**Kick-off: teleoperated exhibition humanoid**

An events company hires attractions out to trade stands. It wants a standing, man-sized robot whose arms, hands and head copy, live, an operator in gloves and motion sensors. The robot performs on one spot. Each hirer gets it in house colours, with its own emblem and slogan. Most hirers are selling mobile networks, so the operator's pose arrives by 5G. We build 20 a year.

Targets:

- Height between 1.7 and 2.1 m; at most 700 mm square on the floor; at most 90 kg complete.
- The barrier stands 1.25 m from the robot's centre, and no fingertip may reach it.
- Each hand holds 0.5 kg, also with the arm stretched out level.
- An arm goes from hanging to overhead in 2 s; a hand closes in 1 s.
- 3 hours on its own battery at an average of 150 W. The hire crews carry chargers for 25.6 V batteries.
- It stays up when a stumbling visitor pushes with 250 N at 1.5 m height. The stage decks have M12 anchors on a 500 mm square.
- An emergency stop at the operator's place, outside the barrier. A stop must not let a raised arm fall.
- Where the arm's covers close on each other, keep the 25 mm finger gap of ISO 13854.
- Dry indoor halls only.

Works cost should stay under €25,000, with electronics and paint.

We are a small robot workshop. We have no moulding tools and no room for laminating glass fibre, and our printers take nothing longer than 300 mm.

The designer's answer:

**What a stretched arm weighs on its joints**

The 0.5 kg at the end of a level arm sets the drives. I allow 2.2 kg for the upper arm, 1.5 kg for the forearm and 0.5 kg for the hand. The shoulder then holds (2.2 × 0.15 + 1.5 × 0.45 + 1.0 × 0.73) × 9.81 = 17 Nm. The elbow holds (1.5 × 0.13 + 1.0 × 0.41) × 9.81 = 5.9 Nm. To copy gestures, each arm needs three shoulder axes, an elbow, a forearm twist and a wrist bend. With two neck axes and ten digits, that makes 24 drives.

**Legs that only stand**

Nobody asks it to walk, so the legs are two 50 × 50 × 4 steel tubes on a 600 mm square, 10 mm thick steel plate. Loose on the floor, the robot tips at 76 × 9.81 × 0.28 / 1.5 = 139 N, and sooner with both arms forward, because its levelling feet are only 560 mm apart. Weight alone would need a much heavier base than 90 kg allows. The base therefore has four 13 mm holes on the stage's 500 mm square. Bolted down, the far pair of anchors carries (375 − 209) / 0.53 = 313 N together.

The foot plate is one of the tightest steel sections. Pushed backward, each leg takes 184 Nm and, tilting over the post's rear face, lifts its toe bolts with up to 1.46 kN. With 76 mm from bolt to post, that gives 116 MPa in the 90 × 8 mm section, against 235 MPa yield.

**A shoulder that starts with an upright axis**

A first axis lying sideways would have to hold a forward-stretched arm, as the lift axis does. An upright axis holds no weight. Its 24 Nm only accelerates about 1.2 kg m², which reaches 90°/s in 0.08 s. The price is freedom: swung forward, the arm can't hang. The controller asks for at least 10° of lift at small swings and 35° at the full 85°. The arm's centre line lies 38 mm outside the lift axis, so that it hangs clear of the chest.

Both swing drives twist the trunk, with up to 108 Nm together. The spine is a closed 40 × 40 × 4 tube of about 31,000 Nm/rad, so it gives 0.2°. The same tube slit open would be some 60 times softer.

**Buying the joints**

Eight strain-wave joints a robot are 160 a year, too few to tool our own gearboxes. I buy 80 mm modules for swing and lift (24 Nm rated, 54 peak) and 56 mm modules for arm twist and elbow (7.8 Nm rated, 18 peak). All have power-off brakes.

- **Swing:** the module's crossed-roller bearing is good for 120 Nm and sees about 22 Nm with the loaded arm held level. The turned hub on it runs clear of the frame.
- **Lift and elbow:** the output carries one side plate. The opposite plate runs on an 8 × 16 × 5 flanged bearing, so the joint is held on both sides.
- **Arm twist:** two 30 × 42 × 7 bearings, 23.5 mm apart, take the bending at about 600 N each.

Modules at the wrist would add about 0.8 kg there and bring the elbow to some 8.0 Nm, over its rating. They would also strain the cost. Forearm twist, wrist and neck use 1.6 Nm servos instead; the loaded wrist needs 1.0 × 0.09 × 9.81 = 0.9 Nm. These servos have no brakes.

**One drive in each digit**

Cords from the forearm would have to pass a wrist that twists ±90° and bends ±35°, and would need regular tensioning. I put a small linear drive behind each knuckle, held in the digit's own root. It pushes a 9 mm crank, and stainless links bend the following joints with the first. At 50 N and a 6.6 mm lever, an open fingertip presses about 2 N. That suits a grasp round an object; a pinch holds less. The drive's screw locks itself, so a stop doesn't open the hand.

**Plates, tubes and turned parts**

At 20 a year, I avoid castings. The arm's 6061 side plates are laser-cut, and the bearing seats and holes in their faces are milled in one holding. Blocks such as the twist housing are milled from several sides. Hubs and spindles are turned. Leg posts and spine are sawn tube, welded to laser-cut plates. The battery box is folded 2 mm steel.

**A skin without moulds**

Moulds for this many shapes can't pay at 20 sets, and we can't laminate. The skin and hands are sintered PA12, 53 different pieces with the head plate, cable clamps and saddles, painted in the hirer's colours. Body walls are 3 mm and most arm walls 2.5 mm. The printer decides the seams: the longest piece, the thigh front, is 299 mm. Helmet and face mask are resin, which sands smooth. Emblem and slogan go on bonded acrylic plates.

**Power, stops and leads**

A 25.6 V, 20 Ah battery stands in a box behind the heels, low down and reachable from behind. A computer with a 5G modem sits on a tray in the torso.

Two contactors in series cut the drives while the logic stays on. The operator's station has a 4 m lead and the only reset. A second stop on the robot's back serves whoever works there, but it lies within reach of the arms. The operator must press the station's stop before anyone steps inside the barrier.

Solid joint modules leave no bore for wires. Three loops a side, 7, 8 and 11 mm thick, hang from clamps under the shoulder frame to the bridge, upper arm and forearm. Their plugs differ, so they can't be swapped.

**Building and opening it**

Legs go on the base and get their covers; then come battery box, spine, loaded tray, shoulder frame and neck. Arms are built on the bench. Torso covers follow, and the head closes last. Back covers unscrew from outside. Front covers are screwed from behind the tray, so no screw shows in front, but they come off only after the back. The battery comes out at the back, after four screws in the lid and four of its own in the box's front face.

**Check against the brief**

- **Height:** met, 1.88 m to the crown.
- **Floor:** met, 610 mm over the levelling pads, without the stop station and its lead.
- **Mass:** 76 kg estimated; to be weighed.
- **Reach:** met, 146 + 87 + 860 = 1,093 mm.
- **0.5 kg a hand:** the joints hold it (17 of 24 Nm, 5.9 of 7.8 Nm). The grip is to be tested, and a pinch won't do.
- **Arm overhead in 2 s:** 140° at 90°/s is 1.6 s; to be tested loaded.
- **Hand closed in 1 s:** met, 12.2 mm at 15 mm/s is 0.8 s.
- **Live copying by 5G:** not shown. The modem is aboard, but the delay from glove to hand has to be measured.
- **3 hours:** met at the stated average, 512 Wh / 150 W = 3.4 h with a new battery. Below 88% of its capacity, it must be replaced.
- **Visitor's push:** missed when loose, so the crew must hold it until all four anchor bolts are in. Bolted, the steel has margin; the nylon chest and the 3 mm aluminium tray that carries it are to be tested.
- **Stop:** the station is met. Shoulders, arm twists and elbows are braked, and their hold on a loaded arm is to be tested. A hand sinks until its pin stops it at 37°, and forearm twist and neck are free. If the buyer counts that as falling, wrist and forearm twist need brakes; we still have to ask.
- **Finger gap:** missed at the shoulder. The cap keeps 25 mm over the screw heads, but the upper arm's covers turn within about 11 mm of its sides. Before release, the cap must be redrawn to keep 25 mm through every twist. The model still has its old shape, with the narrow gap. Under a straight elbow, the upper arm's cover ends 26 mm from the forearm's; 7 mm longer, it would leave only about 21 mm. At the full 100° bend, the slanted end of the biceps cover leaves 25 mm. At the wrist, a palm bent to its stop swings back to 16 cos 37° − 20 sin 37° = 0.7 mm from the bend axis. A forearm rim level with that axis would nip a finger, so the rim stands 25 mm behind it and leaves 25.7 mm. The price is that servo, bracket and leads show for 41 mm at a straight wrist. The palm's edge can still nip a finger against the bare servo carrier: at the stop it leaves only 16 sin 37° + 15.4 cos 37° − 12 = 9.9 mm there. That stays open: before release, the gap must be closed off. A wider cap may narrow the arm's limits beside the head. The controller guards the robot against itself and knows nothing of people, so the barrier is essential.
- **Indoor use:** met; nothing is sealed beyond the shielded bearings.
- **Printer length:** met, 299 mm.
- **Cost:** not costed; quotes for parts, electronics and paint must settle it first. Bought joints, servo wrists, single-drive digits and mould-free covers serve it.

design.py (build123d, millimetres) builds the pieces and their assembly, and ends with product, the parts list, where each made piece names the folder of its shop programs. Part 1 of 5:

FILE: design.py
"""Teleoperated exhibition humanoid: fixed legs, two six-axis arms, five-fingered hands and a two-axis neck."""

import math
from bisect import bisect
from collections import defaultdict, namedtuple
from contextlib import contextmanager
from functools import cache
from itertools import accumulate, pairwise

from build123d import *


X, Y, Z = Vector(1, 0, 0), Vector(0, 1, 0), Vector(0, 0, 1)
SIDES = {"left": 1, "right": -1}
LOW = (Align.CENTER, Align.CENTER, Align.MIN)

# Skeleton
LEG_X = 99
SPINE_Y = 12
SWING_X, SHOULDER_Z = 146, 1593
BRIDGE_REACH = 87  # swing axis to lift axis
ARM_OFFSET = 38  # lift axis to the arm's centre line
UPPER_ARM, FOREARM = 320, 320
NOD_Z = 1705
ARM_AXES = ("swing", "lift", "arm twist", "elbow", "forearm twist", "wrist")
ARM_RANGES = ((-20, 85), (0, 150), (-20, 160), (0, 100), (-90, 90), (-35, 35))  # at twist 90 the hanging arm bends forward; from there it turns 70 in and 110 out
ARM_POSE = {"left": (24, 76, 36, 61, 0, 3), "right": (9, 88, 33, 36, 15, 8)}
NECK_RANGES = ((-60, 60), (-17, 25))
# The controller keeps each upper arm a finger's gap from the chest, and its cap off the head. Up to each swing: least lift, most lift, and most turn of the head to that side
LIFT_LIMITS = {20: (10, 150, 60), 40: (20, 150, 30), 55: (25, 135, 30), 70: (30, 120, 20), 85: (35, 100, 0)}
# It also halts the arms a finger's gap before these rods (from, to, radius) meet. They wrap the left links, the hand open or shut, and the body's left half with the head in any pose
SHOULDER_RODS = [("bridge", (0, 0, 0), (BRIDGE_REACH, 0, 0), 75), ("yoke", (0, 0, 20), (70, 0, 60), 85), ("upper arm", (80, 0, 0), (310, 0, 0), 63)]
REACHING_RODS = [("forearm", (15, 0, 0), (310, 0, 0), 63), ("hand", (135, -40, 15), (140, 25, 15), 88), ("hand", (50, -10, 10), (60, 85, 15), 58)]
BODY_RODS = [((LEG_X, 0, 500), (LEG_X, 0, 980), 100), ((35, -5, 1020), (35, -5, 1330), 132), ((70, -8, 1400), (70, -8, 1480), 155), ((0, 100, 1465), (0, 135, 1465), 30), ((0, -5, 1660), (0, -5, 1745), 170)]
GUARD_STEP = 2  # degrees

# Shells and fits
WALL, THIN_WALL, SEAM = 3, 2.5, 1
GROOVE, GROOVE_DEPTH, CREASE, CREASE_DEPTH, LIP, LIP_RISE = 5, 1.5, 3, 1.2, 10, 1.5
SLIP = 0.03  # play of a pilot or a bonded journal, taken off the shaft
TIGHT, DOWEL_TIGHT = 0.01, 0.02  # interference of a pressed bearing ring and of a dowel
LEAD_IN = 0.4
PITCH = {2: 0.4, 3: 0.5, 4: 0.7, 5: 0.8, 6: 1, 8: 1.25, 10: 1.5, 20: 1.5}
CLEAR = {3: 3.4, 4: 4.5, 5: 5.5, 6: 6.6, 8: 9}
HEAD_ROOM = {3: 6.5, 4: 8.5}
INSERT_LENGTH = {3: 6, 4: 8}
CLINCH = {4: (5.4, 7.9, 2)}  # shank, body, height
STANDOFF_D, STANDOFF = 4.2, 10
DOWEL, DOWEL_L, DOWEL_IN, DOWEL_HOLE = 3, 8, 5, 3.1  # pressed DOWEL_IN deep into one piece, it slips into the DOWEL_HOLE of the next


# ---------------------------------------------------------------- features

Bore = namedtuple("Bore", "kind d at along depth through")


def holes(kind, d, spots, along, depth, through=True):
    """Holes of one size that start at the spots. kind: drill, tap, ream, seat (bored), pocket (flat-bottomed), insert (heat-set) or bonded (insert)."""
    return [Bore(kind, d, Vector(spot), Vector(along), depth, through) for spot in spots]


def top_holes(kind, d, spots, t):
    """Holes down through a plate of thickness t."""
    return holes(kind, d, [(*tuple(spot)[:2], t) for spot in spots], -Z, t)


def edge_taps(d, half, spots, depth):
    """Blind threads in both edges y = +-half, at (x, z)."""
    return [hole for s in (1, -1) for hole in holes("tap", d, [(x, s * half, z) for x, z in spots], -s * Y, depth, False)]


def dowel_seats(spots, along):
    return holes("ream", DOWEL - DOWEL_TIGHT, spots, along, DOWEL_IN + 1, False)


def edge_dowels(half, spots):
    return [hole for s in (1, -1) for hole in dowel_seats([(x, s * half, z) for x, z in spots], -s * Y)]


def tap_drill(d):
    return round(d - PITCH[d] + 0.01, 1)


def drill_depth(hole):
    return hole.depth + 3 * PITCH[hole.d] if hole.kind == "tap" and not hole.through else hole.depth


def hole_profile(hole):
    """Radius against depth, from the mouth inward."""
    r, deep = hole.d / 2, hole.depth
    if hole.kind in ("insert", "bonded"):
        r, length = r + (0.5 if hole.kind == "insert" else 0.6), INSERT_LENGTH[hole.d]
        return [(r, 0), (r, length + 2), (0, length + 2)]
    tip = 0.6 * r if hole.kind in ("drill", "ream") and not hole.through else 0
    if hole.kind in ("ream", "seat"):
        return [(r + LEAD_IN, 0), (r, LEAD_IN), (r, deep), (0, deep + tip)]
    if hole.kind == "tap" and not hole.through:
        core, full = tap_drill(hole.d) / 2, drill_depth(hole)
        return [(r, 0), (r, deep), (core, deep), (core, full), (0, full + 0.6 * core)]
    return [(r, 0), (r, deep), (0, deep + tip)]


def cut(table):
    """Takes the holes out of the part that is being built."""
    tools = []
    for hole in table:
        frame = Plane(hole.at, z_dir=hole.along)
        rim = Wire.make_polygon([(0, 0, 0), *((r, 0, z) for r, z in hole_profile(hole))])
        tools.append(Solid.revolve(Face(rim), 360, Axis.Z).moved(frame.location))
    add(tools, mode=Mode.SUBTRACT)


def rod(d, start, end):
    start, end = Vector(start), Vector(end)
    return Solid.make_cylinder(d / 2, (end - start).length, Plane(start, z_dir=end - start))


def block(xs, ys, zs):
    (x0, x1), (y0, y1), (z0, z1) = sorted(xs), sorted(ys), sorted(zs)
    return Solid.make_box(x1 - x0, y1 - y0, z1 - z0, Plane((x0, y0, z0)))


def prism(axis, outline, start, end):
    """An outline drawn across an axis (x: y, z; y: x, z; z: x, y), run from start to end along it."""
    lay = {"x": lambda u, v: (start, u, v), "y": lambda u, v: (u, start, v), "z": lambda u, v: (u, v, start)}[axis]
    return Solid.extrude(Face(Wire.make_polygon([lay(*p) for p in outline])), {"x": X, "y": Y, "z": Z}[axis] * (end - start))


def both_sides(half):
    return [*half, *((-u, v) for u, v in reversed(half) if u)]


def both_edges(half):
    return [*half, *((u, -v) for u, v in reversed(half) if v)]


def polar(radius, angle):
    return radius * math.cos(math.radians(angle)), radius * math.sin(math.radians(angle))


def circle_of(diameter, count, z=0, start=0, centre=(0, 0)):
    return [Vector(*polar(diameter / 2, start + 360 * k / count), z) + Vector(centre) for k in range(count)]


def corners(x, y, z=0, centre=(0, 0)):
    return [Vector(a * x, b * y, z) + Vector(centre) for a, b in ((1, 1), (-1, 1), (-1, -1), (1, -1))]


def turned(profile):
    """A piece turned about Z from its (radius, z) corners."""
    with BuildPart() as part:
        with BuildSketch(Plane.XZ):
            Polygon(*profile, align=None)
        revolve(axis=Axis.Z)
    return part.part


def mirrored(piece, plane=Plane.YZ):
    with BuildPart() as part:
        add(piece)
        mirror(about=plane, mode=Mode.REPLACE)
    return part.part


def trimmed(solid, facets, inset=0):
    """The solid less what lies outside each facet (point, outward normal)."""
    for point, normal in facets:
        facet = Plane(point, z_dir=normal).offset(-inset)
        solid = solid.cut(block((-600, 600), (-600, 600), (0, 400)).moved(facet.location)).solid()
    return solid


def bead(solid, line, across, d, rise):
    """A round strand of diameter d along a line that is seen from across (Y: x, z; X: y, z; Z: x, y); its centre lies rise outside the solid's skin."""
    course = Edge.make_spline([Vector(*p) for p in line]) if len(line) > 2 else Edge.make_line(*line)
    spots = []
    for u, v, _ in (course.position_at(k / 8) for k in range(9)):
        start = Vector(u, 0, v) if across.Y else Vector(0, u, v) if across.X else Vector(u, v, 0)
        hit, normal = max(solid.find_intersection_points(Axis(start, across)), key=lambda found: found[0].dot(across))
        spots.append(hit + normal * (rise * math.copysign(1, normal.dot(across))))
    path = Edge.make_spline(spots)
    return Solid.sweep(Face(Wire.make_circle(d / 2, Plane(path @ 0, z_dir=path % 0))), path)


def grooves(solid, lines, across):
    add([bead(solid, line, across, GROOVE, GROOVE / 2 - GROOVE_DEPTH) for line in lines], mode=Mode.SUBTRACT)


def lips(solid, lines, across):
    add([bead(solid, line, across, LIP, LIP_RISE - LIP / 2) for line in lines])


def section(x, y0, y1, z0, z1, n, mid):
    """The outline across X at x: y0 to y1 wide at height mid, z0 to z1 high; n (above, below) is 2 for an ellipse and more for a fuller shape."""
    y, half, edges = (y0 + y1) / 2, (y1 - y0) / 2, []
    for high, power in zip((z1 - mid, z0 - mid), n):
        turns = [k * math.pi / 400 for k in range(401)]
        rise = [abs(math.sin(t)) ** (2 / power) if 0 < k < 400 else 0 for k, t in enumerate(turns)]
        fine = [Vector(x, y + half * math.copysign(abs(math.cos(t)) ** (2 / power), math.cos(t)), mid + high * r) for t, r in zip(turns, rise)]
        run = [0, *accumulate((b - a).length for a, b in zip(fine, fine[1:]))]
        spots = [(bisect(run, s := run[-1] * k / 12) - 1, s) for k in range(1, 12)]
        points = [fine[0], *(fine[i] + (fine[i + 1] - fine[i]) * ((s - run[i]) / (run[i + 1] - run[i])) for i, s in spots), fine[-1]]
        ways = [Vector(0, 0, way * high).normalized() * (run[-1] / 12) for way in (1, -1)]
        edges.append(Edge.make_spline(points, ways, parameters=list(range(13)), scale=False))
    return Wire(edges)


def even(rows, count):
    """Rows at even steps, on curves that pass through the given ones and never overshoot them."""
    steps = [math.hypot(b[0] - a[0], max(abs(v - u) for u, v in zip(a[1:5], b[1:5]))) for a, b in zip(rows, rows[1:])]
    rates = [[(v - u) / h for u, v in zip(a, b)] for a, b, h in zip(rows, rows[1:], steps)]
    slopes = [rates[0], *([2 * p * q / (p + q) if p * q > 0 else 0 for p, q in zip(a, b)] for a, b in zip(rates, rates[1:])), rates[-1]]
    out = []
    for i in range(count):
        s, k = i * sum(steps) / (count - 1), 0
        while k < len(steps) - 1 and s > steps[k]:
            s, k = s - steps[k], k + 1
        t, h = s / steps[k], steps[k]
        out.append([(1 + 2 * t) * (1 - t) ** 2 * a + t * (1 - t) ** 2 * h * p + t * t * (3 - 2 * t) * b + t * t * (t - 1) * h * q for a, b, p, q in zip(rows[k], rows[k + 1], slopes[k], slopes[k + 1])])
    return out


UPRIGHT = Plane((0, 0, 0), x_dir=Z, z_dir=Y)


def smooth(rows, n, inset=0, at=Plane.XY, count=12):
    """A flowing solid along X through rows (x, y0, y1, z0, z1, mid). With an inset it lies that far inside, and runs past both ends."""
    rows = even(rows, count)
    slope = lambda k, i: (rows[min(k + 1, count - 1)][i] - rows[max(k - 1, 0)][i]) / (rows[min(k + 1, count - 1)][0] - rows[max(k - 1, 0)][0])
    rows = [[r[0], *(r[i] + inset * math.hypot(1, slope(k, i)) * (1 if i % 2 else -1) for i in range(1, 5)), r[5]] for k, r in enumerate(rows)]
    rows[0][0] -= 0.3 * inset
    rows[-1][0] += 0.3 * inset
    return Solid.make_loft([at * section(*r[:5], n, r[5]) for r in rows])


def centred(rows, mid):
    """Rows (x, half width, z0, z1) of a symmetric body."""
    return [(x, -half, half, z0, z1, mid) for x, half, z0, z1 in rows]


def faceted(outlines):
    return Solid.make_loft([Wire.make_polygon(points) for points in outlines], ruled=True)


# ---------------------------------------------------------------- base, battery box and legs

BASE, BASE_T, BASE_TOP = 600, 10, 30
PAD_SPAN, PAD_STUD_Z, LOCK_NUT = 280, 14, 5  # levelling feet and their lock nuts
ANCHOR_HOLE, ANCHOR_SPAN = 13, 250  # beside each foot, for the M12 bolt that holds the base to the stage
PLATE_T = 8
POST, POST_WALL, POST_R, POST_PLAY = 50, 4, 8, 0.6
POST_FOOT, POST_TOP = BASE_TOP + PLATE_T, 1004
FOOT_PLATE, FOOT_PLATE_Y = (90, 186), -27
FOOT_BOLTS = corners(30, 74, centre=(0, FOOT_PLATE_Y))
HIP_BOLTS, CABLE_HOLE = corners(13, 13), 20
GLAND_D, LEG_CABLE_Z = 20, 190  # a gland in the back of each post grips the lead, which gets its board plug once it is through
LEG_SCREW_Z = {"foot": [85], "ankle": [235], "shin": [350], "knee": [545], "thigh": [750], "cuff": [925]}

BOX_W, BOX_D, BOX_H, BOX_T = 290, 90, 200, 2
BOX_AT = Vector(90, 150, BASE_TOP)
BOX_VENT, BOX_VENT_PITCH = 30, 46
BOX_VENTS = [((i - 2.5) * BOX_VENT_PITCH, BOX_H / 2 + (k - 1.5) * BOX_VENT_PITCH) for i in range(6) for k in range(4)]
BOX_SLOT, BOX_SLOT_Y, BOX_SLOT_Z = (44, 6), 38, sorted({z for _, z in BOX_VENTS})
BATTERY, BATTERY_GRIP = (280, 70, 135), (100, 14, 24)  # it stands on the box's floor, between its walls
BATTERY_Z = BOX_T
BATTERY_SCREWS = [(a * 2 * BOX_VENT_PITCH, z) for a in (1, -1) for z in (54, 100)]
BOX_FEET = [(a * 120, 80) for a in (1, 0, -1)]
BOX_TOP_Y = 48
BOX_FITTINGS = {"stop": (-100, 16.2), "switch": (-45, 22.3), "supply": (10, 20.3), "signal": (60, 20.3), "charge": (110, 16.2)}  # x, hole
LID_LIP, LID_SCREW_Y, LID_SCREW_Z = 20, 78, (40, 160)
BOX_GAP = 2 * BOX_T + 0.5  # each wall stops short of its neighbour's bend

BASE_HOLES = (
    holes("tap", 8, [p + Vector(s * LEG_X, 0, BASE_T) for s in (1, -1) for p in FOOT_BOLTS], -Z, BASE_T)
    + holes("tap", 10, corners(PAD_SPAN, PAD_SPAN, BASE_T), -Z, BASE_T)
    + holes("tap", 5, [(BOX_AT.X + x, BOX_AT.Y + y, BASE_T) for x, y in BOX_FEET], -Z, BASE_T)
)
POST_HOLES = holes("tap", 4, [(0, POST / 2, z - POST_FOOT) for zs in LEG_SCREW_Z.values() for z in zs], -Y, POST_WALL) + holes("tap", GLAND_D, [(0, POST / 2, LEG_CABLE_Z - POST_FOOT)], -Y, POST_WALL)
HIP_HOLES = holes("tap", 8, [p + Z * PLATE_T for p in HIP_BOLTS], -Z, PLATE_T)


@cache
def make_base_plate():
    with BuildPart() as part:
        with BuildSketch():
            RectangleRounded(BASE, BASE, 15)
            with Locations(*corners(ANCHOR_SPAN, ANCHOR_SPAN)):
                Circle(ANCHOR_HOLE / 2, mode=Mode.SUBTRACT)
        extrude(amount=BASE_T)
        cut(BASE_HOLES)
    return part.part


def square_tube(side, length, table):
    with BuildPart() as part:
        with BuildSketch():
            RectangleRounded(side, side, POST_R)
            RectangleRounded(side - 2 * POST_WALL, side - 2 * POST_WALL, POST_R - POST_WALL, mode=Mode.SUBTRACT)
        extrude(amount=length)
        cut(table)
    return part.part


@cache
def make_leg_post():
    return square_tube(POST, POST_TOP - POST_FOOT, POST_HOLES)


@cache
def make_foot_plate():
    with BuildPart() as part:
        with BuildSketch():
            with Locations((0, FOOT_PLATE_Y)):
                RectangleRounded(*FOOT_PLATE, 10)
            with Locations(*FOOT_BOLTS):
                Circle(CLEAR[8] / 2, mode=Mode.SUBTRACT)
        extrude(amount=PLATE_T)
    return part.part


@cache
def make_hip_plate():
    with BuildPart() as part:
        with BuildSketch():
            RectangleRounded(POST, POST, POST_R)
            Circle(CABLE_HOLE / 2, mode=Mode.SUBTRACT)
        extrude(amount=PLATE_T)
        cut(HIP_HOLES)
    return part.part


def channel(width, legs, t):
    """The section of a bent U: its back lies on y = 0, its legs rise to y = legs; the inside radius is one thickness."""
    with BuildSketch() as sketch:
        with Locations((0, legs)):
            RectangleRounded(width, 2 * legs, 2 * t)
            RectangleRounded(width - 2 * t, 2 * (legs - t), t, mode=Mode.SUBTRACT)
        with Locations((0, 2 * legs)):
            Rectangle(2 * width, 2 * legs, mode=Mode.SUBTRACT)
    return sketch.sketch


@cache
def make_battery_box():
    """A pan that stands on edge: the vented face looks forward, along -Y."""
    with BuildPart() as part:
        with BuildSketch(Plane.XY.offset(BOX_GAP)):
            add(channel(BOX_W, BOX_D, BOX_T))
        extrude(amount=BOX_H - 2 * BOX_GAP)
        with BuildSketch(Plane((0, 0, BOX_H / 2), x_dir=-Z, z_dir=X)):
            add(channel(BOX_H, BOX_D, BOX_T))
        extrude(amount=BOX_W / 2 - BOX_GAP, both=True)
        cut(holes("drill", BOX_VENT, [(x, 0, z) for x, z in BOX_VENTS], Y, BOX_T))
        with BuildSketch(Plane.YZ):
            with Locations(*[(BOX_SLOT_Y, z) for z in BOX_SLOT_Z]):
                SlotOverall(*BOX_SLOT)
        extrude(amount=BOX_W / 2, both=True, mode=Mode.SUBTRACT)
        cut(holes("drill", CLEAR[4], [(x, 0, z) for x, z in BATTERY_SCREWS], Y, BOX_T))
        cut(holes("drill", CLEAR[5], [(x, y, 0) for x, y in BOX_FEET], Z, BOX_T))
        cut([hole for x, d in BOX_FITTINGS.values() for hole in holes("drill", d, [(x, BOX_TOP_Y, BOX_H)], -Z, BOX_T)])
        cut([hole for s in (1, -1) for hole in holes("drill", CLINCH[4][0], [(s * BOX_W / 2, LID_SCREW_Y, z) for z in LID_SCREW_Z], -s * X, BOX_T)])
    return part.part


LID_BACK = BOX_D + 2 * BOX_T + 0.5


@cache
def make_battery_lid():
    with BuildPart() as part:
        with BuildSketch(Plane((0, LID_BACK, BOX_GAP), x_dir=-X, z_dir=Z)):
            add(channel(BOX_W + 2 * BOX_T, LID_LIP + 2 * BOX_T, BOX_T))
        extrude(amount=BOX_H - 2 * BOX_GAP)
        cut([hole for s in (1, -1) for hole in holes("drill", CLEAR[4], [(s * (BOX_W / 2 + BOX_T), LID_SCREW_Y, z) for z in LID_SCREW_Z], -s * X, BOX_T)])
    return part.part


# Leg armour: rows are (height, half width, front, back, half width of the front facet)
FOOT_ROWS = [(31, 62, -185, 80, 26), (62, 62, -182, 80, 26), (92, 59, -140, 76, 25), (108, 50, -86, 64, 20)]
ANKLE_ROWS = [(98, 40, -50, 52, 15), (165, 41, -54, 52, 15), (225, 45, -65, 51, 16), (285, 50, -71, 53, 18)]
SHIN_ROWS = [(225, 50, -70, 56, 19), (300, 57, -78, 59, 22), (420, 64, -86, 63, 26), (476, 59, -84, 57, 26)]
KNEE_ROWS = [(396, 52, -77, 52, 24), (510, 51, -77, 50, 24), (600, 57, -77, 53, 24), (660, 64, -77, 58, 25)]
THIGH_ROWS = [(600, 64, -81, 58, 26), (642, 68, -81, 62, 27), (800, 77, -84, 76, 33), (882, 80, -83, 79, 36), (980, 84, -81, 84, 38)]
FRONT_BEVEL, BACK_BEVEL = 0.62, 0.35
CUFF_STEP, CUFF_FOOT, CUFF_TOP = 3.5, 866, [(-100, 944), (20, 955), (100, 981)]
THIGH_TOP, THIGH_FOOT = 882, 642
THIGH_EDGE = [(-90, THIGH_TOP), (-72, THIGH_TOP), (30, 907), (76, THIGH_TOP), (90, THIGH_TOP), (90, THIGH_FOOT), (60, THIGH_FOOT), (27, 608), (-27, 608), (-60, THIGH_FOOT), (-90, THIGH_FOOT)]
CUFF_EDGE = [(-100, CUFF_FOOT), *CUFF_TOP, (100, CUFF_FOOT)]
WHOLE = both_sides([(100, POST_TOP), (100, 0)])
THIGH_BACK_EDGE = both_sides([(90, THIGH_TOP), (90, THIGH_FOOT)])
SHIN_SIDE = [(42, 230), (70, 250), (70, 462), (56, 473)]
SHIN_EDGE = both_sides([(16, 268), (24, 250), *SHIN_SIDE, (38, 448), (8, 407)])
GUARD_EDGE = both_sides([(17, 583), (37, 556), (33, 518), (35, 456), (5, 416)])
GUARD_BROW, GUARD_BROW_SLOPE = 550, 0.3
GUARD_RISE, GUARD_PEGS = (11, 23), (470, 545)  # at the tip and at the top
KNEE_SEAM_Z = 510
KNEE_SEAM, ANKLE_SEAM, CUFF_RIM = (both_sides([(90, KNEE_SEAM_Z)]), 6), (both_sides([(60, 186), (15, 160)]), 2), ([(x, z - 9) for x, z in CUFF_TOP], 3)  # line, width
INSTEP, INSTEP_HALF = [(-84, 106), (-66, 116), (-58, 131), (-45, 131), (-45, 106)], 12
ANKLE_NOTCH, ANKLE_NOTCH_Z, TOE_DIMPLE, TOE_DIMPLE_Y = 16, 142, 7, -125
ANKLE_STUDS, ANKLE_STUD, ANKLE_STUD_Y = corners(17, 5, centre=(0, 126)), 6, -55
SHELL_TIES = {"foot": (36, (68,)), "ankle": (33, (212,)), "shin": (37, (315, 378)), "knee": (36, (440, 610)), "thigh": (44, (690, 835)), "cuff": (44, (925,))}  # x and heights of the bosses that join the halves
BOSS = {3: 10, 4: 12}
BOSS_FLOOR = 5
KNEE_RECESS = ((-14, 14), (587, 598))
# The heads of the side screws, each of which draws a shell's edge on to a tab of its other half
LAP_SCREWS = {"knee": [Vector(s * 51.5, 12, KNEE_SEAM_Z) for s in (1, -1)], "cuff": [Vector(80, 14, 955)], "flank": [Vector(135, -25, 1162), Vector(150, -25, 1312)]}
LAP_SCREW, LAP_WALL, LAP_TAB = (3.5, 16), 7.5, 6


def leg_solid(rows, inset=0):
    outlines = []
    for k, (z, half, front, back, facet) in enumerate(rows):
        z += 0.2 * inset * ((k == len(rows) - 1) - (k == 0))
        half, front, back, facet = half - inset, front + inset, back - inset, facet - 0.28 * inset
        bevel = BACK_BEVEL * (half + inset) - 0.6 * inset
        side = [(facet, front), (half, front + FRONT_BEVEL * (half - facet)), (half, back - bevel), (half - bevel, back)]
        outlines.append([(x, y, z) for x, y in both_sides(side)])
    return faceted(outlines)


def tie_spots(name):
    x, heights = SHELL_TIES[name]
    return [Vector(s * x, 0, z) for z in heights for s in (1, -1)]


def post_fittings(name, rows, inset):
    """Bulkheads round the post and the bosses for the screws of a leg shell, as far out as the middle of its wall"""
    with BuildPart() as part:
        for z in SHELL_TIES[name][1]:
            add(block((-90, 90), (-190, 90), (z - WALL / 2, z + WALL / 2)))
        for z in LEG_SCREW_Z[name]:
            add(rod(BOSS[4] + 2, (0, POST / 2, z), (0, 90, z)))
        for spot in tie_spots(name):
            add(rod(BOSS[4] + 1, spot - Y * 95, spot + Y * 95))
        add(leg_solid(rows, inset + WALL / 2), mode=Mode.INTERSECT)
        add(block((-POST / 2 - POST_PLAY, POST / 2 + POST_PLAY), (-POST / 2 - POST_PLAY, POST / 2), (0, POST_TOP)), mode=Mode.SUBTRACT)
    return part.part


def sunk_screws(size, seats, along, floor=BOSS_FLOOR, reach=160):
    """Clearance holes through the floor of each boss, and the wells that their heads go down."""
    along = Vector(along)
    return holes("drill", CLEAR[size], seats, along, floor) + holes("pocket", HEAD_ROOM[size], [Vector(s) + along * floor for s in seats], along, reach)


def lap_seats(seats):
    """Adds a flat seat and a clearance hole for each side screw."""
    for seat in seats:
        inward = -X * math.copysign(1, seat.X)
        add(rod(BOSS[3], seat, seat + inward * LAP_WALL))
        cut(holes("drill", LAP_SCREW[0] + 0.4, [seat], inward, LAP_WALL))


def lap_tabs(seats, root, within):
    """Adds the tab that each side screw goes into; it grows from the wall between the two y of root."""
    for seat in seats:
        s, zs = math.copysign(1, seat.X), (seat.Z - LAP_TAB, seat.Z + LAP_TAB)
        face, ys = seat.X - s * LAP_WALL, (*root, seat.Y - 5, seat.Y + 5)
        add([block((face - s * LAP_TAB, face), (min(ys), max(ys)), zs), block((face, face + s * 12), root, zs) & within])
        cut(holes("drill", 2.7, [(face, seat.Y, seat.Z)], -s * X, LAP_TAB))


def leg_half(name, rows, way, edge=WHOLE, inset=0, hollow=None, seam=None):
    """The front (way -1) or back (way 1) half of a leg shell. The back is screwed to the post, and the front to the back."""
    with BuildPart() as part:
        add(leg_solid(rows, inset))
        add(leg_solid(hollow or rows, inset + WALL), mode=Mode.SUBTRACT)
        add(post_fittings(name, rows, inset))
        add(prism("y", edge, 0, way * 200), mode=Mode.INTERSECT)
        cut(sunk_screws(4, [*((0, POST / 2, z) for z in LEG_SCREW_Z[name]), *tie_spots(name)], Y) if way > 0 else holes("insert", 4, tie_spots(name), -Y, 0))
        if seam:
            add(seam_ring(rows, inset, *seam), mode=Mode.SUBTRACT)
        if way > 0:
            lap_seats(LAP_SCREWS.get(name, ()))
        else:
            lap_tabs(LAP_SCREWS.get(name, ()), (-12, 0), leg_solid(rows, inset + WALL / 2))
    return part.part


def seam_ring(rows, inset, line, width):
    band = [*((x, z - width / 2) for x, z in line), *((x, z + width / 2) for x, z in line[::-1])]
    return prism("y", band, -95, 95).cut(leg_solid(rows, inset + CREASE_DEPTH))


def foot_half(way):
    return leg_half("foot", FOOT_ROWS, way, hollow=[(z - (WALL + 0.5) * (k > 1), *rest) for k, (z, *rest) in enumerate(FOOT_ROWS)])


@cache
def make_foot_front():
    with BuildPart() as part:
        add(foot_half(-1))
        add(prism("x", INSTEP, -INSTEP_HALF, INSTEP_HALF))
        add(rod(TOE_DIMPLE, (0, TOE_DIMPLE_Y, 80), (0, TOE_DIMPLE_Y, 150)).cut(leg_solid([(z - 1, *rest) for z, *rest in FOOT_ROWS])), mode=Mode.SUBTRACT)
        add(leg_solid(ANKLE_ROWS, -SEAM), mode=Mode.SUBTRACT)
    return part.part


@cache
def make_foot_back():
    with BuildPart() as part:
        add(foot_half(1))
        add(leg_solid(ANKLE_ROWS, -SEAM), mode=Mode.SUBTRACT)
    return part.part


@cache
def make_ankle_front():
    with BuildPart() as part:
        add(leg_half("ankle", ANKLE_ROWS, -1, seam=ANKLE_SEAM))
        with BuildSketch(Plane((0, -POST / 2 - 15, ANKLE_NOTCH_Z), x_dir=X, z_dir=-Y)):
            RectangleRounded(ANKLE_NOTCH, ANKLE_NOTCH, 1)
        extrude(amount=20, mode=Mode.SUBTRACT)
        with BuildSketch(Plane.XZ.offset(-ANKLE_STUD_Y)):
            with Locations(*ANKLE_STUDS):
                Circle(ANKLE_STUD / 2)
        extrude(amount=-7)
    return part.part


@cache
def make_ankle_back():
    with BuildPart() as part:
        add(leg_half("ankle", ANKLE_ROWS, 1, seam=ANKLE_SEAM))
        cut(holes("drill", GLAND_D + 6, [(0, POST / 2, LEG_CABLE_Z)], Y, 40))
        add(block((-6, 6), (POST / 2, 70), (0, LEG_CABLE_Z)), mode=Mode.SUBTRACT)  # slot by which it comes off the lead
    return part.part


@cache
def make_knee_front():
    with BuildPart() as part:
        add(leg_half("knee", KNEE_ROWS, -1, seam=KNEE_SEAM))
        add(block(KNEE_RECESS[0], (-90, KNEE_ROWS[0][2] + GROOVE_DEPTH), KNEE_RECESS[1]), mode=Mode.SUBTRACT)
        cut(holes("drill", 6.5, [(0, KNEE_ROWS[0][2], z) for z in GUARD_PEGS], Y, WALL))
    return part.part


@cache
def make_knee_back():
    return leg_half("knee", KNEE_ROWS, 1, seam=KNEE_SEAM)


@cache
def make_knee_guard():
    front, low, high = KNEE_ROWS[0][2], GUARD_EDGE[4][1], GUARD_EDGE[0][1]
    rise = lambda z: GUARD_RISE[0] + (GUARD_RISE[1] - GUARD_RISE[0]) * (z - low) / (high - low)
    middle = (low + high) / 2

    def plate(inset):
        shrunk = lambda by: [(x * (1 - by / 35), middle + (z - middle) * (1 - by / 75)) for x, z in GUARD_EDGE]
        body = faceted([[(x, front + 0.1 * inset, z) for x, z in shrunk(inset)], [(x, front - rise(z) + inset, z) for x, z in shrunk(inset + 7)]])
        return trimmed(body, [((0, front - rise(GUARD_BROW), GUARD_BROW), (0, -1, GUARD_BROW_SLOPE))], inset)

    with BuildPart() as part:
        add(plate(0))
        add(plate(WALL), mode=Mode.SUBTRACT)
        for z in GUARD_PEGS:
            add(rod(20, (0, front, z), (0, front - rise(z) + 2, z)))
            add(rod(6, (0, front, z), (0, front + WALL, z)))
    return part.part


@cache
def make_left_cuff_front():
    return leg_half("cuff", THIGH_ROWS, -1, CUFF_EDGE, CUFF_STEP, seam=CUFF_RIM)


@cache
def make_right_cuff_front():
    return mirrored(make_left_cuff_front())


@cache
def make_left_cuff_back():
    return leg_half("cuff", THIGH_ROWS, 1, CUFF_EDGE, CUFF_STEP, seam=CUFF_RIM)


@cache
def make_right_cuff_back():
    return mirrored(make_left_cuff_back())


@cache
def make_shin_front():
    return leg_half("shin", SHIN_ROWS, -1, SHIN_EDGE)


@cache
def make_shin_back():
    return leg_half("shin", SHIN_ROWS, 1, both_sides(SHIN_SIDE))


@cache
def make_left_thigh_front():
    return leg_half("thigh", THIGH_ROWS, -1, THIGH_EDGE)


@cache
def make_right_thigh_front():
    return mirrored(make_left_thigh_front())


@cache
def make_thigh_back():
    return leg_half("thigh", THIGH_ROWS, 1, THIGH_BACK_EDGE)


# ---------------------------------------------------------------- torso frame

PELVIS_Z = POST_TOP + PLATE_T
PELVIS_TOP = PELVIS_Z + PLATE_T
PELVIS_EDGE = both_sides([(45, -80), (110, -52), (128, -30), (128, 36), (105, 68), (45, 80)])
BELT_SCREWS, GROIN_SCREWS = [(80, -52), (70, 62)], [(16, -68), (-16, -68)]
SPINE = 40  # a closed steel tube, with the wall and corners of the leg posts, takes the swing drives' torque
SPINE_PLATE, SPINE_BOLTS, SPINE_DOWELS = 116, corners(48, 17), [(50, 0), (-50, 0)]
FRAME_T, FRAME_TOP, FRAME_WAIST, FRAME_END = 20, 1536, 54, 42
FRAME_Z = FRAME_TOP - FRAME_T
FRAME_EAR = (134, 164, 100)  # x0, x1 and how far behind the swing axis it reaches
FRAME_WINDOW, FRAME_WINDOW_X = 24, 82
FRAME_CHAMFER = 0.5  # on the lower edge, which the arm loops bend over
NECK_CABLE_HOLE, NECK_BUSH_L, NECK_CABLE_X, NECK_FOOT_X = 14, 30, 32, 28
CLAMP_X, CLAMP_HALF, CLAMP_SCREW_Y, CLAMP_H, CLAMP_SQUEEZE = 154, 8, (49, 94), 16, 0.7
LOOPS = {"upper arm": (58, 8), "forearm": (70.5, 11), "bridge": (84, 7)}  # place in the clamp, thickness
RISER_CLAMP_X, RISER_CLAMP_Z = 24, 1055  # the same clamp on the tray bears the lead that rises from each leg
RISER_SCREWS = [(RISER_CLAMP_X + y, RISER_CLAMP_Z) for y in CLAMP_SCREW_Y]
TRAY_T = 3
TRAY_BACK = SPINE_Y - SPINE / 2
TRAY_FRONT = TRAY_BACK - TRAY_T
TRAY_EDGE = both_sides([(128, 1045), (128, 1064), (112, 1078), (112, 1095), (122, 1135), (122, 1148), (118, 1155), (118, 1169), (122, 1180), (130, 1300), (152, 1385), (152, 1412), (98, 1436), (98, 1482), (55, 1501)])
TRAY_SCREW_Z = (1075, 1185, 1300, 1470)
TRAY_WINDOWS = [(62, 1385, 36, 30), (0, 1385, 30, 70), (0, 1130, 30, 60), (48, 1104, 40, 36)]  # x, z, width, height
FRONT_BOSSES = {"chest": [(88, 1470), (88, 1350), (140, 1400)], "flank": [(95, 1272), (75, 1130)], "collar": [(45, 1490)], "sternum": [(40, 1413)], "breast": [(35, 1335), (30, 1148)]}
BACK_BOSSES = {"upper back": [(75, 1440), (122, 1372)], "lower back": [(116, 1292), (100, 1112)], "nape": [(37, 1347), (37, 1465)]}
TRAY_NUTS = sum(BACK_BOSSES.values(), RISER_SCREWS)
POWER_BOARD, POWER_BOARD_AT = (130, 84), (78, 1202)
LIMB_BOARD, HEAD_BOARD_AT = (72, 38), (-68, 1305)
COMPUTER, COMPUTER_AT, COMPUTER_HOLES = (85, 56), (-78, 1208), (29, 24.5)
# Bought units with a lug at each end: length, width, height, span of the lugs
Unit = namedtuple("Unit", "length width high span")
SERVO_CONVERTER, LOGIC_CONVERTER, SAFETY_RELAY, CONTACTOR = Unit(74, 74, 32, 84), Unit(58, 40, 22, 68), Unit(100, 22.5, 85, 112), Unit(40, 40, 50, 52)
UNIT_LUG_T, CONTACTOR_STUDS = 2, [Vector(0, s * 10, CONTACTOR.high + 8) for s in (1, -1)]
TRAY_UNITS = {
    "Servo converter": (Plane((76, TRAY_FRONT, 1212), x_dir=X, z_dir=-Y).location, SERVO_CONVERTER),
    "Logic converter": (Plane((66, TRAY_BACK, 1305), x_dir=X, z_dir=Y).location, LOGIC_CONVERTER),
    "Safety relay": (Plane((-50, TRAY_FRONT, 1228), x_dir=Z, z_dir=-Y).location, SAFETY_RELAY),
}
CONTACTOR_PLACES = [Pos(s * 30, 54, PELVIS_TOP) * Rot(0, 0, -s * 45) for s in (1, -1)]
BOARD_T, BOARD_EDGE, BOARD_CORNER = 1.6, 4, 2
POWER_SOCKETS = {
    **{f"{side} {name}": (50 - 11 * k, s * 27) for side, s in SIDES.items() for k, name in enumerate(("swing", "bridge", "upper arm", "forearm"))},
    "supply": (-16.5, 0), "contactors": (1, 0), "servo converter": (-15, 27), "head": (-21, -27), "computer": (-51, -20), "operator": (-51, 4.3),
    "coils": (-60, -19), "safety relay": (-60, 12), "stop button": (60, -22), "fan": (60, -6), "logic converter": (60, 20),
}
PEG_HOLE, CONVERTER_PEGS = 3, [Vector(POWER_SOCKETS["servo converter"]) + Vector(3, s * 10.87) for s in (1, -1)]  # of the six-pole Mega-Fit header
LIMB_SOCKETS = {"elbow": (-30, 0), "harness": (-10, 0), "turn": (31, 0), "bend": (22, 8), "hand": (22, -8)}


def board_holes(size):
    return corners(size[0] / 2 - BOARD_EDGE, size[1] / 2 - BOARD_EDGE)


def tray_place(at, upright):
    """Where a board lies on its standoffs behind the tray."""
    return Plane((at[0], TRAY_FRONT + STANDOFF, at[1]), x_dir=Z if upright else -X, z_dir=Y).location


def lugs(size, z=0):
    return [Vector(s * size.span / 2, 0, z) for s in (1, -1)]


def both_spots(spots):
    return [(s * x, z) for x, z in spots for s in (1, -1)]


TRAY_BOARDS = {
    "Power board": (tray_place(POWER_BOARD_AT, True), board_holes(POWER_BOARD)),
    "Limb board": (tray_place(HEAD_BOARD_AT, False), board_holes(LIMB_BOARD)),
    "Computer": (tray_place(COMPUTER_AT, True), corners(*COMPUTER_HOLES)),
}
TRAY_STANDOFFS = [(p.X, p.Z) for place, spots in TRAY_BOARDS.values() for p in ((place * Pos(spot)).position for spot in spots)]
TRAY_LUGS = [(p.X, p.Z) for place, size in TRAY_UNITS.values() for p in ((place * Pos(lug)).position for lug in lugs(size))]
PELVIS_HOLES = (
    holes("drill", CLEAR[8], [p + Vector(s * LEG_X, 0, PLATE_T) for s in (1, -1) for p in HIP_BOLTS], -Z, PLATE_T)
    + holes("tap", 4, [(x, y, PLATE_T) for x, y in both_spots(BELT_SCREWS) + GROIN_SCREWS], -Z, PLATE_T)
    + top_holes("tap", 4, [(place * Pos(lug)).position for place in CONTACTOR_PLACES for lug in lugs(CONTACTOR)], PLATE_T)
)
SPINE_LENGTH = FRAME_Z - PLATE_T - PELVIS_TOP
SPINE_HOLES = holes("tap", 6, [(0, -SPINE / 2, z - PELVIS_TOP) for z in TRAY_SCREW_Z], Y, POST_WALL)
SPINE_PLATE_HOLES = top_holes("tap", 6, SPINE_BOLTS, PLATE_T) + dowel_seats([(x, y, PLATE_T) for x, y in SPINE_DOWELS], -Z)
TRAY_HOLES = (
    top_holes("tap", 3, TRAY_LUGS, TRAY_T)
    + top_holes("drill", CLINCH[4][0], both_spots(TRAY_NUTS), TRAY_T)
    + top_holes("drill", STANDOFF_D, TRAY_STANDOFFS, TRAY_T)
)


@cache
def make_pelvis_plate():
    with BuildPart() as part:
        with BuildSketch() as sketch:
            Polygon(*PELVIS_EDGE, align=None)
            fillet(sketch.vertices(), 10)
            with Locations((LEG_X, 0), (-LEG_X, 0)):
                Circle(CABLE_HOLE / 2, mode=Mode.SUBTRACT)
        extrude(amount=PLATE_T)
        cut(PELVIS_HOLES)
    return part.part


@cache
def make_spine():
    return square_tube(SPINE, SPINE_LENGTH, SPINE_HOLES)


@cache
def make_spine_plate():
    with BuildPart() as part:
        with BuildSketch():
            RectangleRounded(SPINE_PLATE, FRAME_WAIST - 2, 5)
            with Locations((NECK_CABLE_X, 0), (-NECK_CABLE_X, 0)):
                Circle(NECK_CABLE_HOLE / 2, mode=Mode.SUBTRACT)
        extrude(amount=PLATE_T)
        cut(SPINE_PLATE_HOLES)
    return part.part


@cache
def make_tray():
    """Drawn flat: its Y is the height above the floor, and its top face looks forward."""
    with BuildPart() as part:
        with BuildSketch() as sketch:
            Polygon(*TRAY_EDGE, align=None)
            fillet(sketch.vertices(), 6)
            for x, z, width, height in TRAY_WINDOWS:
                with Locations(*{(x, z), (-x, z)}):
                    RectangleRounded(width, height, 8, mode=Mode.SUBTRACT)
            with Locations(*[(0, z) for z in TRAY_SCREW_Z]):
                Circle(CLEAR[6] / 2, mode=Mode.SUBTRACT)
            with Locations(*both_spots(sum(FRONT_BOSSES.values(), []))):
                Circle(CLEAR[4] / 2, mode=Mode.SUBTRACT)
        extrude(amount=TRAY_T)
        cut(TRAY_HOLES)
    return part.part


# ---------------------------------------------------------------- torso shells

# Rows are (height, half width, front, back)
TORSO_ROWS = centred([(1080, 135, -118, 106), (1150, 137, -121, 107), (1230, 142, -125, 111), (1315, 153, -130, 116), (1360, 174, -136, 119), (1410, 195, -141, 122), (1455, 201, -142, 123), (1505, 200, -141, 123), (1575, 196, -139, 121)], 4)
TORSO_FULLNESS = (2.5, 2.1)
TORSO_FOOT, TORSO_TOP, RIDGE_Z, STERNUM_Z, RIB_Z = 1088, 1562, 1447, 1380, 1325
TORSO_FACETS = [
    ((0, -139, RIDGE_Z), (0, -0.82, 0.57)),
    *(((s * 57, -139, RIDGE_Z), (s * 0.23, -0.8, 0.55)) for s in (1, -1)),
    *(((s * 74, 0, TORSO_TOP), (s * 0.43, 0, 0.9)) for s in (1, -1)),
    ((0, 62, TORSO_TOP), (0, 0.7, 0.7)),
    ((0, 0, TORSO_TOP), (0, 0, 1)),
]
COLLAR_EDGE = [(59, RIDGE_Z), (99, 1570)]
BREAST_EDGE = [(24, TORSO_FOOT), (45, 1150), (58, 1200), (66, 1280), (67, 1325), (61, STERNUM_Z)]
RIB_SEAM = [(66, 1270), (92, 1290), (112, 1312), (135, RIB_Z), (220, RIB_Z)]
CHEST_LINES = [[(160, 1474), (152, 1420), (122, 1368), (84, 1312)], [(70, 1384), (100, 1393), (134, 1412)], [(140, 1452), (110, 1440), (72, 1428)]]
FLANK_LINES = [[(68, 1186), (88, 1202), (110, 1211), (126, 1214)], [(48, 1112), (72, 1136), (100, 1148), (122, 1151)], [(78, 1262), (71, 1205), (56, 1150)]]
CHEST_SIDE_LINES = [[(-52, 1340), (-46, 1410), (-42, 1478)], [(-18, 1340), (-14, 1410), (-12, 1470)]]
FLANK_SIDE_LINES = [[(-44, 1135), (-46, 1220), (-50, 1312)], [(-14, 1135), (-15, 1220), (-18, 1312)]]
BREAST_LINES = [[(-60, 1298), (-38, 1283), (0, 1280), (38, 1283), (60, 1298)], [(-48, 1182), (48, 1182)], [(-57, 1350), (-38, 1367), (0, 1370), (38, 1367), (57, 1350)]]
VENT_AT, VENT, VENT_TURN = (127, -86, 1494), (28, 13), 25
BADGE, BADGE_Z, PLAQUE, PLAQUE_Z, TRIM_T = 78, 1493, (100, 33), 1413, 3
STERNUM_LIPS = [[(-56, z), (56, z)] for z in (1387, 1439)]
COLLAR_RIM, COLLAR_RIM_Y = both_sides([(66, TORSO_TOP - 1), (26, TORSO_TOP + 9)]), (-46, -42)
COLLAR_PAD, COLLAR_PAD_AT, COLLAR_BOSS = (36, 18), 57, 10  # up the slope from the badge
NAPE_HALF, NAPE_RIB = 46, [(114, 1328), (85, 1347), (85, 1465), (108, 1510), (130, 1510), (130, 1328)]  # a rib joins the two bosses on each side
FAN, FAN_T, FAN_HOLES, FAN_Z, FAN_Y = 60, 15, 25, 1385, 106
BUTTON_AT, BUTTON_D, BUTTON_PAD_T = Vector(0, 123.5, 1465), 22, 4  # a second stop, for whoever works at the robot; it cannot be restarted from there
NECK_OPENING = (41, 33.5)
BELT_ROWS = centred([(955, 150, -104, 106), (1005, 154, -110, 110), (1060, 155, -117, 112), (1090, 153, -119, 112), (1126, 146, -119, 110)], 4)
BELT_TOP, LOBE_R, LOBE_Z = TORSO_FOOT - SEAM, 50, 1073
BELT_EDGE = [(0, 962), (30, 962), (48, 984), (75, 996), (110, 1002), (170, 1002), (170, 1130), (0, 1130)]
BELT_LINES = [[(46, 1020), (70, 1042), (105, 1054), (140, 1058)], [(52, 996), (80, 1008), (110, 1013), (138, 1014)]]
LOBE_LINES = [[(-34, 1050), (-32, 1085), (-18, 1106), (0, 1111), (18, 1106), (32, 1085), (34, 1050)]]
GROIN_TOP, GROIN_BROW, GROIN_FOOT = (51, -122, BELT_TOP), (46, -129, 1063), (25, -110, 958)  # half width, front, height
LUG_T, PELVIS_LUG_T = 5, 8


@cache
def torso_solid(inset=0):
    return trimmed(smooth(TORSO_ROWS, TORSO_FULLNESS, inset, UPRIGHT, 16), TORSO_FACETS, inset)


@cache
def torso_skin():
    """The wall of the whole torso, opened for the neck and the ends of the shoulder frame."""
    x0, x1, reach = FRAME_EAR
    with BuildPart() as part:
        add(torso_solid())
        add(torso_solid(WALL), mode=Mode.SUBTRACT)
        add(block((-NECK_OPENING[0], NECK_OPENING[0]), (SPINE_Y - NECK_OPENING[1], SPINE_Y + NECK_OPENING[1]), (FRAME_TOP, 1600)), mode=Mode.SUBTRACT)
        for s in (1, -1):
            add(rod(2 * FRAME_END + 5, (s * SWING_X, SPINE_Y, FRAME_Z - 30), (s * SWING_X, SPINE_Y, 1600)), mode=Mode.SUBTRACT)
            add(rod(116, (s * SWING_X, SPINE_Y, SHOULDER_Z - BRIDGE_HALF - 4), (s * SWING_X, SPINE_Y, 1600)), mode=Mode.SUBTRACT)
            add(block((s * (x0 - 3), s * (x1 + 3)), (SPINE_Y, SPINE_Y + reach + 3), (FRAME_Z - CLAMP_H - 6, 1600)), mode=Mode.SUBTRACT)
            add(block((s * x1, s * 220), (SPINE_Y + CLAMP_SCREW_Y[0], SPINE_Y + reach + 3), (FRAME_Z - CLAMP_H - 6, 1600)), mode=Mode.SUBTRACT)
    return part.part


def shifted(edge, by):
    return [(x + by, z) for x, z in edge]


def torso_panel(edge, way, bosses, lines=(), side_lines=()):
    """A piece of the torso's wall, before (way -1) or behind (way 1) the side seam, with the bosses that reach to the tray."""
    face = TRAY_FRONT if way < 0 else TRAY_BACK
    seats = [Vector(x, face, z) for x, z in bosses]
    with BuildPart() as part:
        add(torso_skin())
        add(prism("y", edge, SPINE_Y + way * SEAM / 2, way * 200), mode=Mode.INTERSECT)
        for seat in seats:
            add(rod(BOSS[4] + 1, seat, seat + Y * (way * 200)) & torso_solid(WALL / 2))
        for drawn, across in ((lines, -Y), (side_lines, X)):
            if drawn:
                grooves(torso_solid(), drawn, across)
        cut(holes("insert", 4, seats, -Y, 0) if way < 0 else sunk_screws(4, seats, Y))
    return part.part


@cache
def make_left_chest():
    edge = [*shifted([BREAST_EDGE[3], *BREAST_EDGE[4:], *COLLAR_EDGE], SEAM), (220, 1570), *((x, z + SEAM) for x, z in RIB_SEAM[:0:-1])]
    facet = Plane(TORSO_FACETS[1][0], z_dir=TORSO_FACETS[1][1])
    with BuildPart() as part:
        add(torso_panel(edge, -1, FRONT_BOSSES["chest"], CHEST_LINES, CHEST_SIDE_LINES))
        spot = Vector(VENT_AT).project_to_plane(facet)
        with BuildSketch(Plane(spot, x_dir=Z.cross(facet.z_dir), z_dir=facet.z_dir)):
            RectangleRounded(*VENT, 2, rotation=VENT_TURN)
        extrude(amount=2 * WALL, both=True, mode=Mode.SUBTRACT)
    return part.part


@cache
def make_right_chest():
    return mirrored(make_left_chest())

@cache
def make_left_flank():
    edge = [*shifted(BREAST_EDGE[:3], SEAM), (BREAST_EDGE[3][0] + SEAM, BREAST_EDGE[3][1] - SEAM), *RIB_SEAM[1:], (220, TORSO_FOOT)]
    with BuildPart() as part:
        add(torso_panel(edge, -1, FRONT_BOSSES["flank"], FLANK_LINES, FLANK_SIDE_LINES))
        lap_seats(LAP_SCREWS["flank"])
    return part.part


@cache
def make_right_flank():
    return mirrored(make_left_flank())


def badge_plane():
    (_, y, z), (_, ny, nz) = TORSO_FACETS[0]
    return Plane((0, y - (BADGE_Z - z) * nz / ny, BADGE_Z), x_dir=X, z_dir=(0, ny, nz))


PLAQUE_PLANE = Plane((0, -142, PLAQUE_Z), x_dir=X, z_dir=-Y)


@cache
def make_collar():
    with BuildPart() as part:
        add(torso_panel(both_sides([(COLLAR_EDGE[0][0], RIDGE_Z + SEAM), COLLAR_EDGE[1]]), -1, both_spots(FRONT_BOSSES["collar"])))
        with BuildSketch(badge_plane()):
            Circle(BADGE / 2 + 0.3)
        extrude(amount=-1, mode=Mode.SUBTRACT)
        with BuildSketch(badge_plane()):
            with Locations((0, COLLAR_PAD_AT)):
                RectangleRounded(*COLLAR_PAD, 4)
        extrude(amount=1.5, taper=30)
        with BuildSketch(badge_plane()):
            with Locations((0, COLLAR_PAD_AT)):
                Circle(COLLAR_BOSS / 2)
                Circle(COLLAR_BOSS / 4, mode=Mode.SUBTRACT)
        extrude(amount=4)
        add(prism("y", COLLAR_RIM, *COLLAR_RIM_Y))
    return part.part


@cache
def make_sternum_panel():
    with BuildPart() as part:
        add(torso_panel(both_sides([(BREAST_EDGE[-1][0], STERNUM_Z + SEAM), COLLAR_EDGE[0]]), -1, both_spots(FRONT_BOSSES["sternum"])))
        pad = block((-PLAQUE[0] / 2 - 2, PLAQUE[0] / 2 + 2), (PLAQUE_PLANE.origin.Y, -120), (PLAQUE_Z - PLAQUE[1] / 2 - 2, PLAQUE_Z + PLAQUE[1] / 2 + 2))
        add(pad.cut(torso_solid(WALL / 2)))
        lips(torso_solid(), STERNUM_LIPS, -Y)
    return part.part


@cache
def make_breast_panel():
    return torso_panel(both_sides(BREAST_EDGE), -1, both_spots(FRONT_BOSSES["breast"]), BREAST_LINES)


@cache
def make_badge():
    with BuildPart() as part:
        Cylinder(BADGE / 2, TRIM_T, align=LOW)
    return part.part


@cache
def make_plaque():
    with BuildPart() as part:
        with BuildSketch():
            RectangleRounded(*PLAQUE, 4)
        extrude(amount=TRIM_T)
    return part.part


@cache
def make_left_upper_back():
    return torso_panel([(NAPE_HALF + SEAM, RIB_Z + SEAM), (220, RIB_Z + SEAM), (220, 1570), (NAPE_HALF + SEAM, 1570)], 1, BACK_BOSSES["upper back"])


@cache
def make_right_upper_back():
    return mirrored(make_left_upper_back())


@cache
def make_left_lower_back():
    with BuildPart() as part:
        add(torso_panel([(SEAM / 2, TORSO_FOOT), (220, TORSO_FOOT), (220, RIB_Z), (SEAM / 2, RIB_Z)], 1, BACK_BOSSES["lower back"]))
        lap_tabs(LAP_SCREWS["flank"], (SPINE_Y + SEAM, SPINE_Y + 13), torso_solid(WALL / 2))
    return part.part


@cache
def make_right_lower_back():
    return mirrored(make_left_lower_back())


FAN_SCREWS = [Vector(p.X, FAN_Y, FAN_Z + p.Y) for p in corners(FAN_HOLES, FAN_HOLES)]


@cache
def make_nape_panel():
    bosses = both_spots(BACK_BOSSES["nape"])
    with BuildPart() as part:
        add(torso_panel(both_sides([(NAPE_HALF, RIB_Z + SEAM), (NAPE_HALF, 1570)]), 1, bosses))
        add([rod(BOSS[3] - 1, spot, spot + Y * 40) & torso_solid(WALL / 2) for spot in FAN_SCREWS])
        cut(holes("insert", 3, FAN_SCREWS, Y, 0))
        add([prism("x", NAPE_RIB, x - WALL / 2, x + WALL / 2) & torso_solid(WALL / 2) for x, _ in bosses[:2]])
        add(rod(BUTTON_D + 12, BUTTON_AT, BUTTON_AT - Y * BUTTON_PAD_T))
        cut(holes("drill", BUTTON_D + 0.5, [BUTTON_AT], -Y, BUTTON_PAD_T) + sunk_screws(4, [(x, TRAY_BACK, z) for x, z in bosses], Y))
        with BuildSketch(Plane((0, FAN_Y, FAN_Z), x_dir=-X, z_dir=Y)):
            with GridLocations(0, 8, 1, 7):
                SlotOverall(38, 4.5)
        extrude(amount=30, mode=Mode.SUBTRACT)
    return part.part


def pelvis_lugs(spots, toward):
    """Lugs that lie on the pelvis plate and run out to the wall."""
    return [block((x - 9, x + 9), (y - 8 * math.copysign(1, y), math.copysign(toward, y)), (PELVIS_TOP, PELVIS_TOP + PELVIS_LUG_T)) for x, y in spots]


def lug_holes(spots):
    return holes("drill", CLEAR[4], [(x, y, PELVIS_TOP) for x, y in spots], Z, PELVIS_LUG_T)


def groin_outline(grow):
    return both_sides([(GROIN_FOOT[0] + grow, GROIN_FOOT[2]), (GROIN_TOP[0] + grow, GROIN_TOP[2] + grow)])


@cache
def make_left_belt():
    belt = lambda inset: smooth(BELT_ROWS, (2.6, 2.2), inset, UPRIGHT, 8)
    with BuildPart() as part:
        add(belt(0))
        add(block((-200, 200), (-200, 200), (900, BELT_TOP)).fuse(rod(2 * LOBE_R, (0, 0, LOBE_Z), (200, 0, LOBE_Z))), mode=Mode.INTERSECT)
        add(belt(WALL) & block((-200, 200), (-200, 200), (900, BELT_TOP - WALL)), mode=Mode.SUBTRACT)
        add(block((-200, TORSO_ROWS[1][2] + SEAM / 2), (-200, 200), (BELT_TOP, 1200)), mode=Mode.SUBTRACT)
        add(torso_solid(8), mode=Mode.SUBTRACT)
        add([lug & belt(WALL / 2) for lug in pelvis_lugs(BELT_SCREWS, 130)])
        add(prism("y", shifted(BELT_EDGE, SEAM / 2), -150, 150), mode=Mode.INTERSECT)
        add(prism("y", groin_outline(SEAM), -150, -60), mode=Mode.SUBTRACT)
        grooves(belt(0), BELT_LINES, -Y)
        grooves(belt(0), LOBE_LINES, X)
        cut(lug_holes(BELT_SCREWS))
    return part.part


@cache
def make_right_belt():
    return mirrored(make_left_belt())


@cache
def make_groin_plate():
    def wedge(inset):
        rows = [(half - inset, front + inset, z + way * inset) for (half, front, z), way in ((GROIN_FOOT, 1), (GROIN_BROW, 0), (GROIN_TOP, -1))]
        return faceted([[(x, y, z) for x, y in both_sides([(half - 8, front), (half, front + 7), (half, front + 24)])] for half, front, z in rows])

    with BuildPart() as part:
        add(wedge(0))
        add(wedge(WALL), mode=Mode.SUBTRACT)
        add(pelvis_lugs(GROIN_SCREWS, 120))
        cut(lug_holes(GROIN_SCREWS))
    return part.part


# ---------------------------------------------------------------- head

HEAD_SEAM = 1757
HELMET = (88, -119, 123, 1785, 1876)  # half width, front, back, height of the widest line, crown
CREST = [(-114, 1784), (-122, 1784), (-123, 1792), (-109, 1846)], [(-109, 1846), (-64, 1873), (0, 1880), (62, 1874), (106, 1846), (125, 1800)]
CREST_HALF, CREST_PANEL = 22, (28, 44)
BROW_LIP, MASK_LIP = both_sides([(80, 1780), (50, 1786), (0, 1790)]), [(18, 1729), (50, 1732), (76, 1739)]
NOSE, NOSE_RISE = both_sides([(22, 2), (14, -101)]), 1  # a flat strip down the front facet to the chin
HELMET_LINES = [(42, -84), (46, -40), (46, 20), (40, 80)]
MASK_ROWS = centred([(1630, 60, -97, 60), (1660, 72, -105, 86), (1700, 80, -111, 108), (1737, 83, -113, 118), (1762, 84, -113, 120)], 4)
MASK_FACETS = [((0, -111, 1737), (0, -1, -0.08)), *(((s * 70, -40, 1680), (s * 0.86, -0.24, -0.45)) for s in (1, -1))]
MASK_EDGE = [(-130, 1634), (-50, 1634), (20, 1652), (130, 1692), (130, HEAD_SEAM), (-130, HEAD_SEAM)]
EYE_SLIT = [(-130, 1735), (-100, 1736), (-41, 1747), (-47, 1773), (-100, 1781), (-130, 1783)]
VISOR_R, VISOR_Y, VISOR_T, VISOR_ARC, VISOR_Z = 72, -37, 2, 180, (1727, 1786)
EAR_Y, EAR_Z, EAR_SEAT, EAR_D, EAR_RISE = 26, 1739, 88, 96, 16
EAR_CAP_D, EAR_CAP_RISE = 78, 8
EAR_BORE, EAR_LEAD_IN, CLIP_W, CLIP_T, CLIP_L, CLIP_BARB, CLIP_SLIT = 72, 1.2, 8, 1.2, 8, 0.6, 1.5  # three clips hold each cap over the ear screws
EAR_LUG = [(-45, 1698), (-42, 1724), (-10, 1740), (16, 1692), (-28, 1692)]
EAR_SCREWS = [Vector(EAR_SEAT, EAR_Y + y, EAR_Z + z) for y, z in ((0, 28), (20, -16), (-20, -16))]
HEAD_PLATE_Z, HEAD_PLATE_T = NOD_Z + 27, 9
MASK_SCREWS = corners(27, 30, HEAD_PLATE_Z + HEAD_PLATE_T, (0, SPINE_Y))
CAMERA_Y, CAMERA_SCREWS = -52, [(15, -52), (-15, -52)]


def helmet_solid(inset=0):
    half, front, back, widest, crown = HELMET
    rows = [(HEAD_SEAM - 2 - inset, 0.99)] + [(widest + (crown - widest - inset) * math.sin(a) ** 0.92, math.cos(a) ** 0.92) for a in (math.radians(k) for k in (0, 15, 30, 45, 60, 74, 86))]
    rows = [(z, -(half - inset) * f, (half - inset) * f, 4 + (front + inset - 4) * f, 4 + (back - inset - 4) * f, 4) for z, f in rows]
    return smooth(rows, (2.2, 2.2), 0, UPRIGHT, 14)


@cache
def mask_solid(inset=0):
    return trimmed(smooth(MASK_ROWS, (2.2, 2.2), inset, UPRIGHT, 8), MASK_FACETS, inset)


def ear_pads(inner):
    """Flat seats for the ears, with the bosses behind them."""
    pads = [rod(EAR_D - 6, (s * 55, EAR_Y, EAR_Z), (s * EAR_SEAT, EAR_Y, EAR_Z)).cut(inner) for s in (1, -1)]
    return pads + [rod(BOSS[3], (s * (p.X - 12), p.Y, p.Z), (s * (p.X - 1), p.Y, p.Z)) for s in (1, -1) for p in EAR_SCREWS]


def ear_inserts(spots):
    return [hole for s in (1, -1) for hole in holes("bonded", 3, [(s * p.X, p.Y, p.Z) for p in spots], -s * X, 0)]


@cache
def make_helmet():
    (_, _, brow, peak), ridge = CREST
    with BuildPart() as part:
        add(helmet_solid())
        grooves(helmet_solid(), [[(s * x, y) for x, y in HELMET_LINES] for s in (1, -1)], Z)
        lips(helmet_solid(), [BROW_LIP], -Y)
        with BuildSketch(Plane.YZ):
            with BuildLine():
                Polyline(ridge[-1], (100, CREST[0][0][1]), *CREST[0])
                Spline(*ridge)
            make_face()
        extrude(amount=CREST_HALF, both=True)
        slope = Vector(0, *peak) - Vector(0, *brow)
        with BuildSketch(Plane(Vector(0, *brow) + slope / 2, x_dir=X, z_dir=X.cross(slope))):
            RectangleRounded(*CREST_PANEL, 3)
        extrude(amount=-GROOVE_DEPTH, taper=30, mode=Mode.SUBTRACT)
        add(helmet_solid(WALL), mode=Mode.SUBTRACT)
        add(ear_pads(helmet_solid(THIN_WALL / 2)))
        add(block((-100, 100), (-140, 140), (1600, HEAD_SEAM + 0.5)), mode=Mode.SUBTRACT)
        add(prism("x", EYE_SLIT, -100, 100), mode=Mode.SUBTRACT)
        cut(ear_inserts(EAR_SCREWS[:1]))
    return part.part
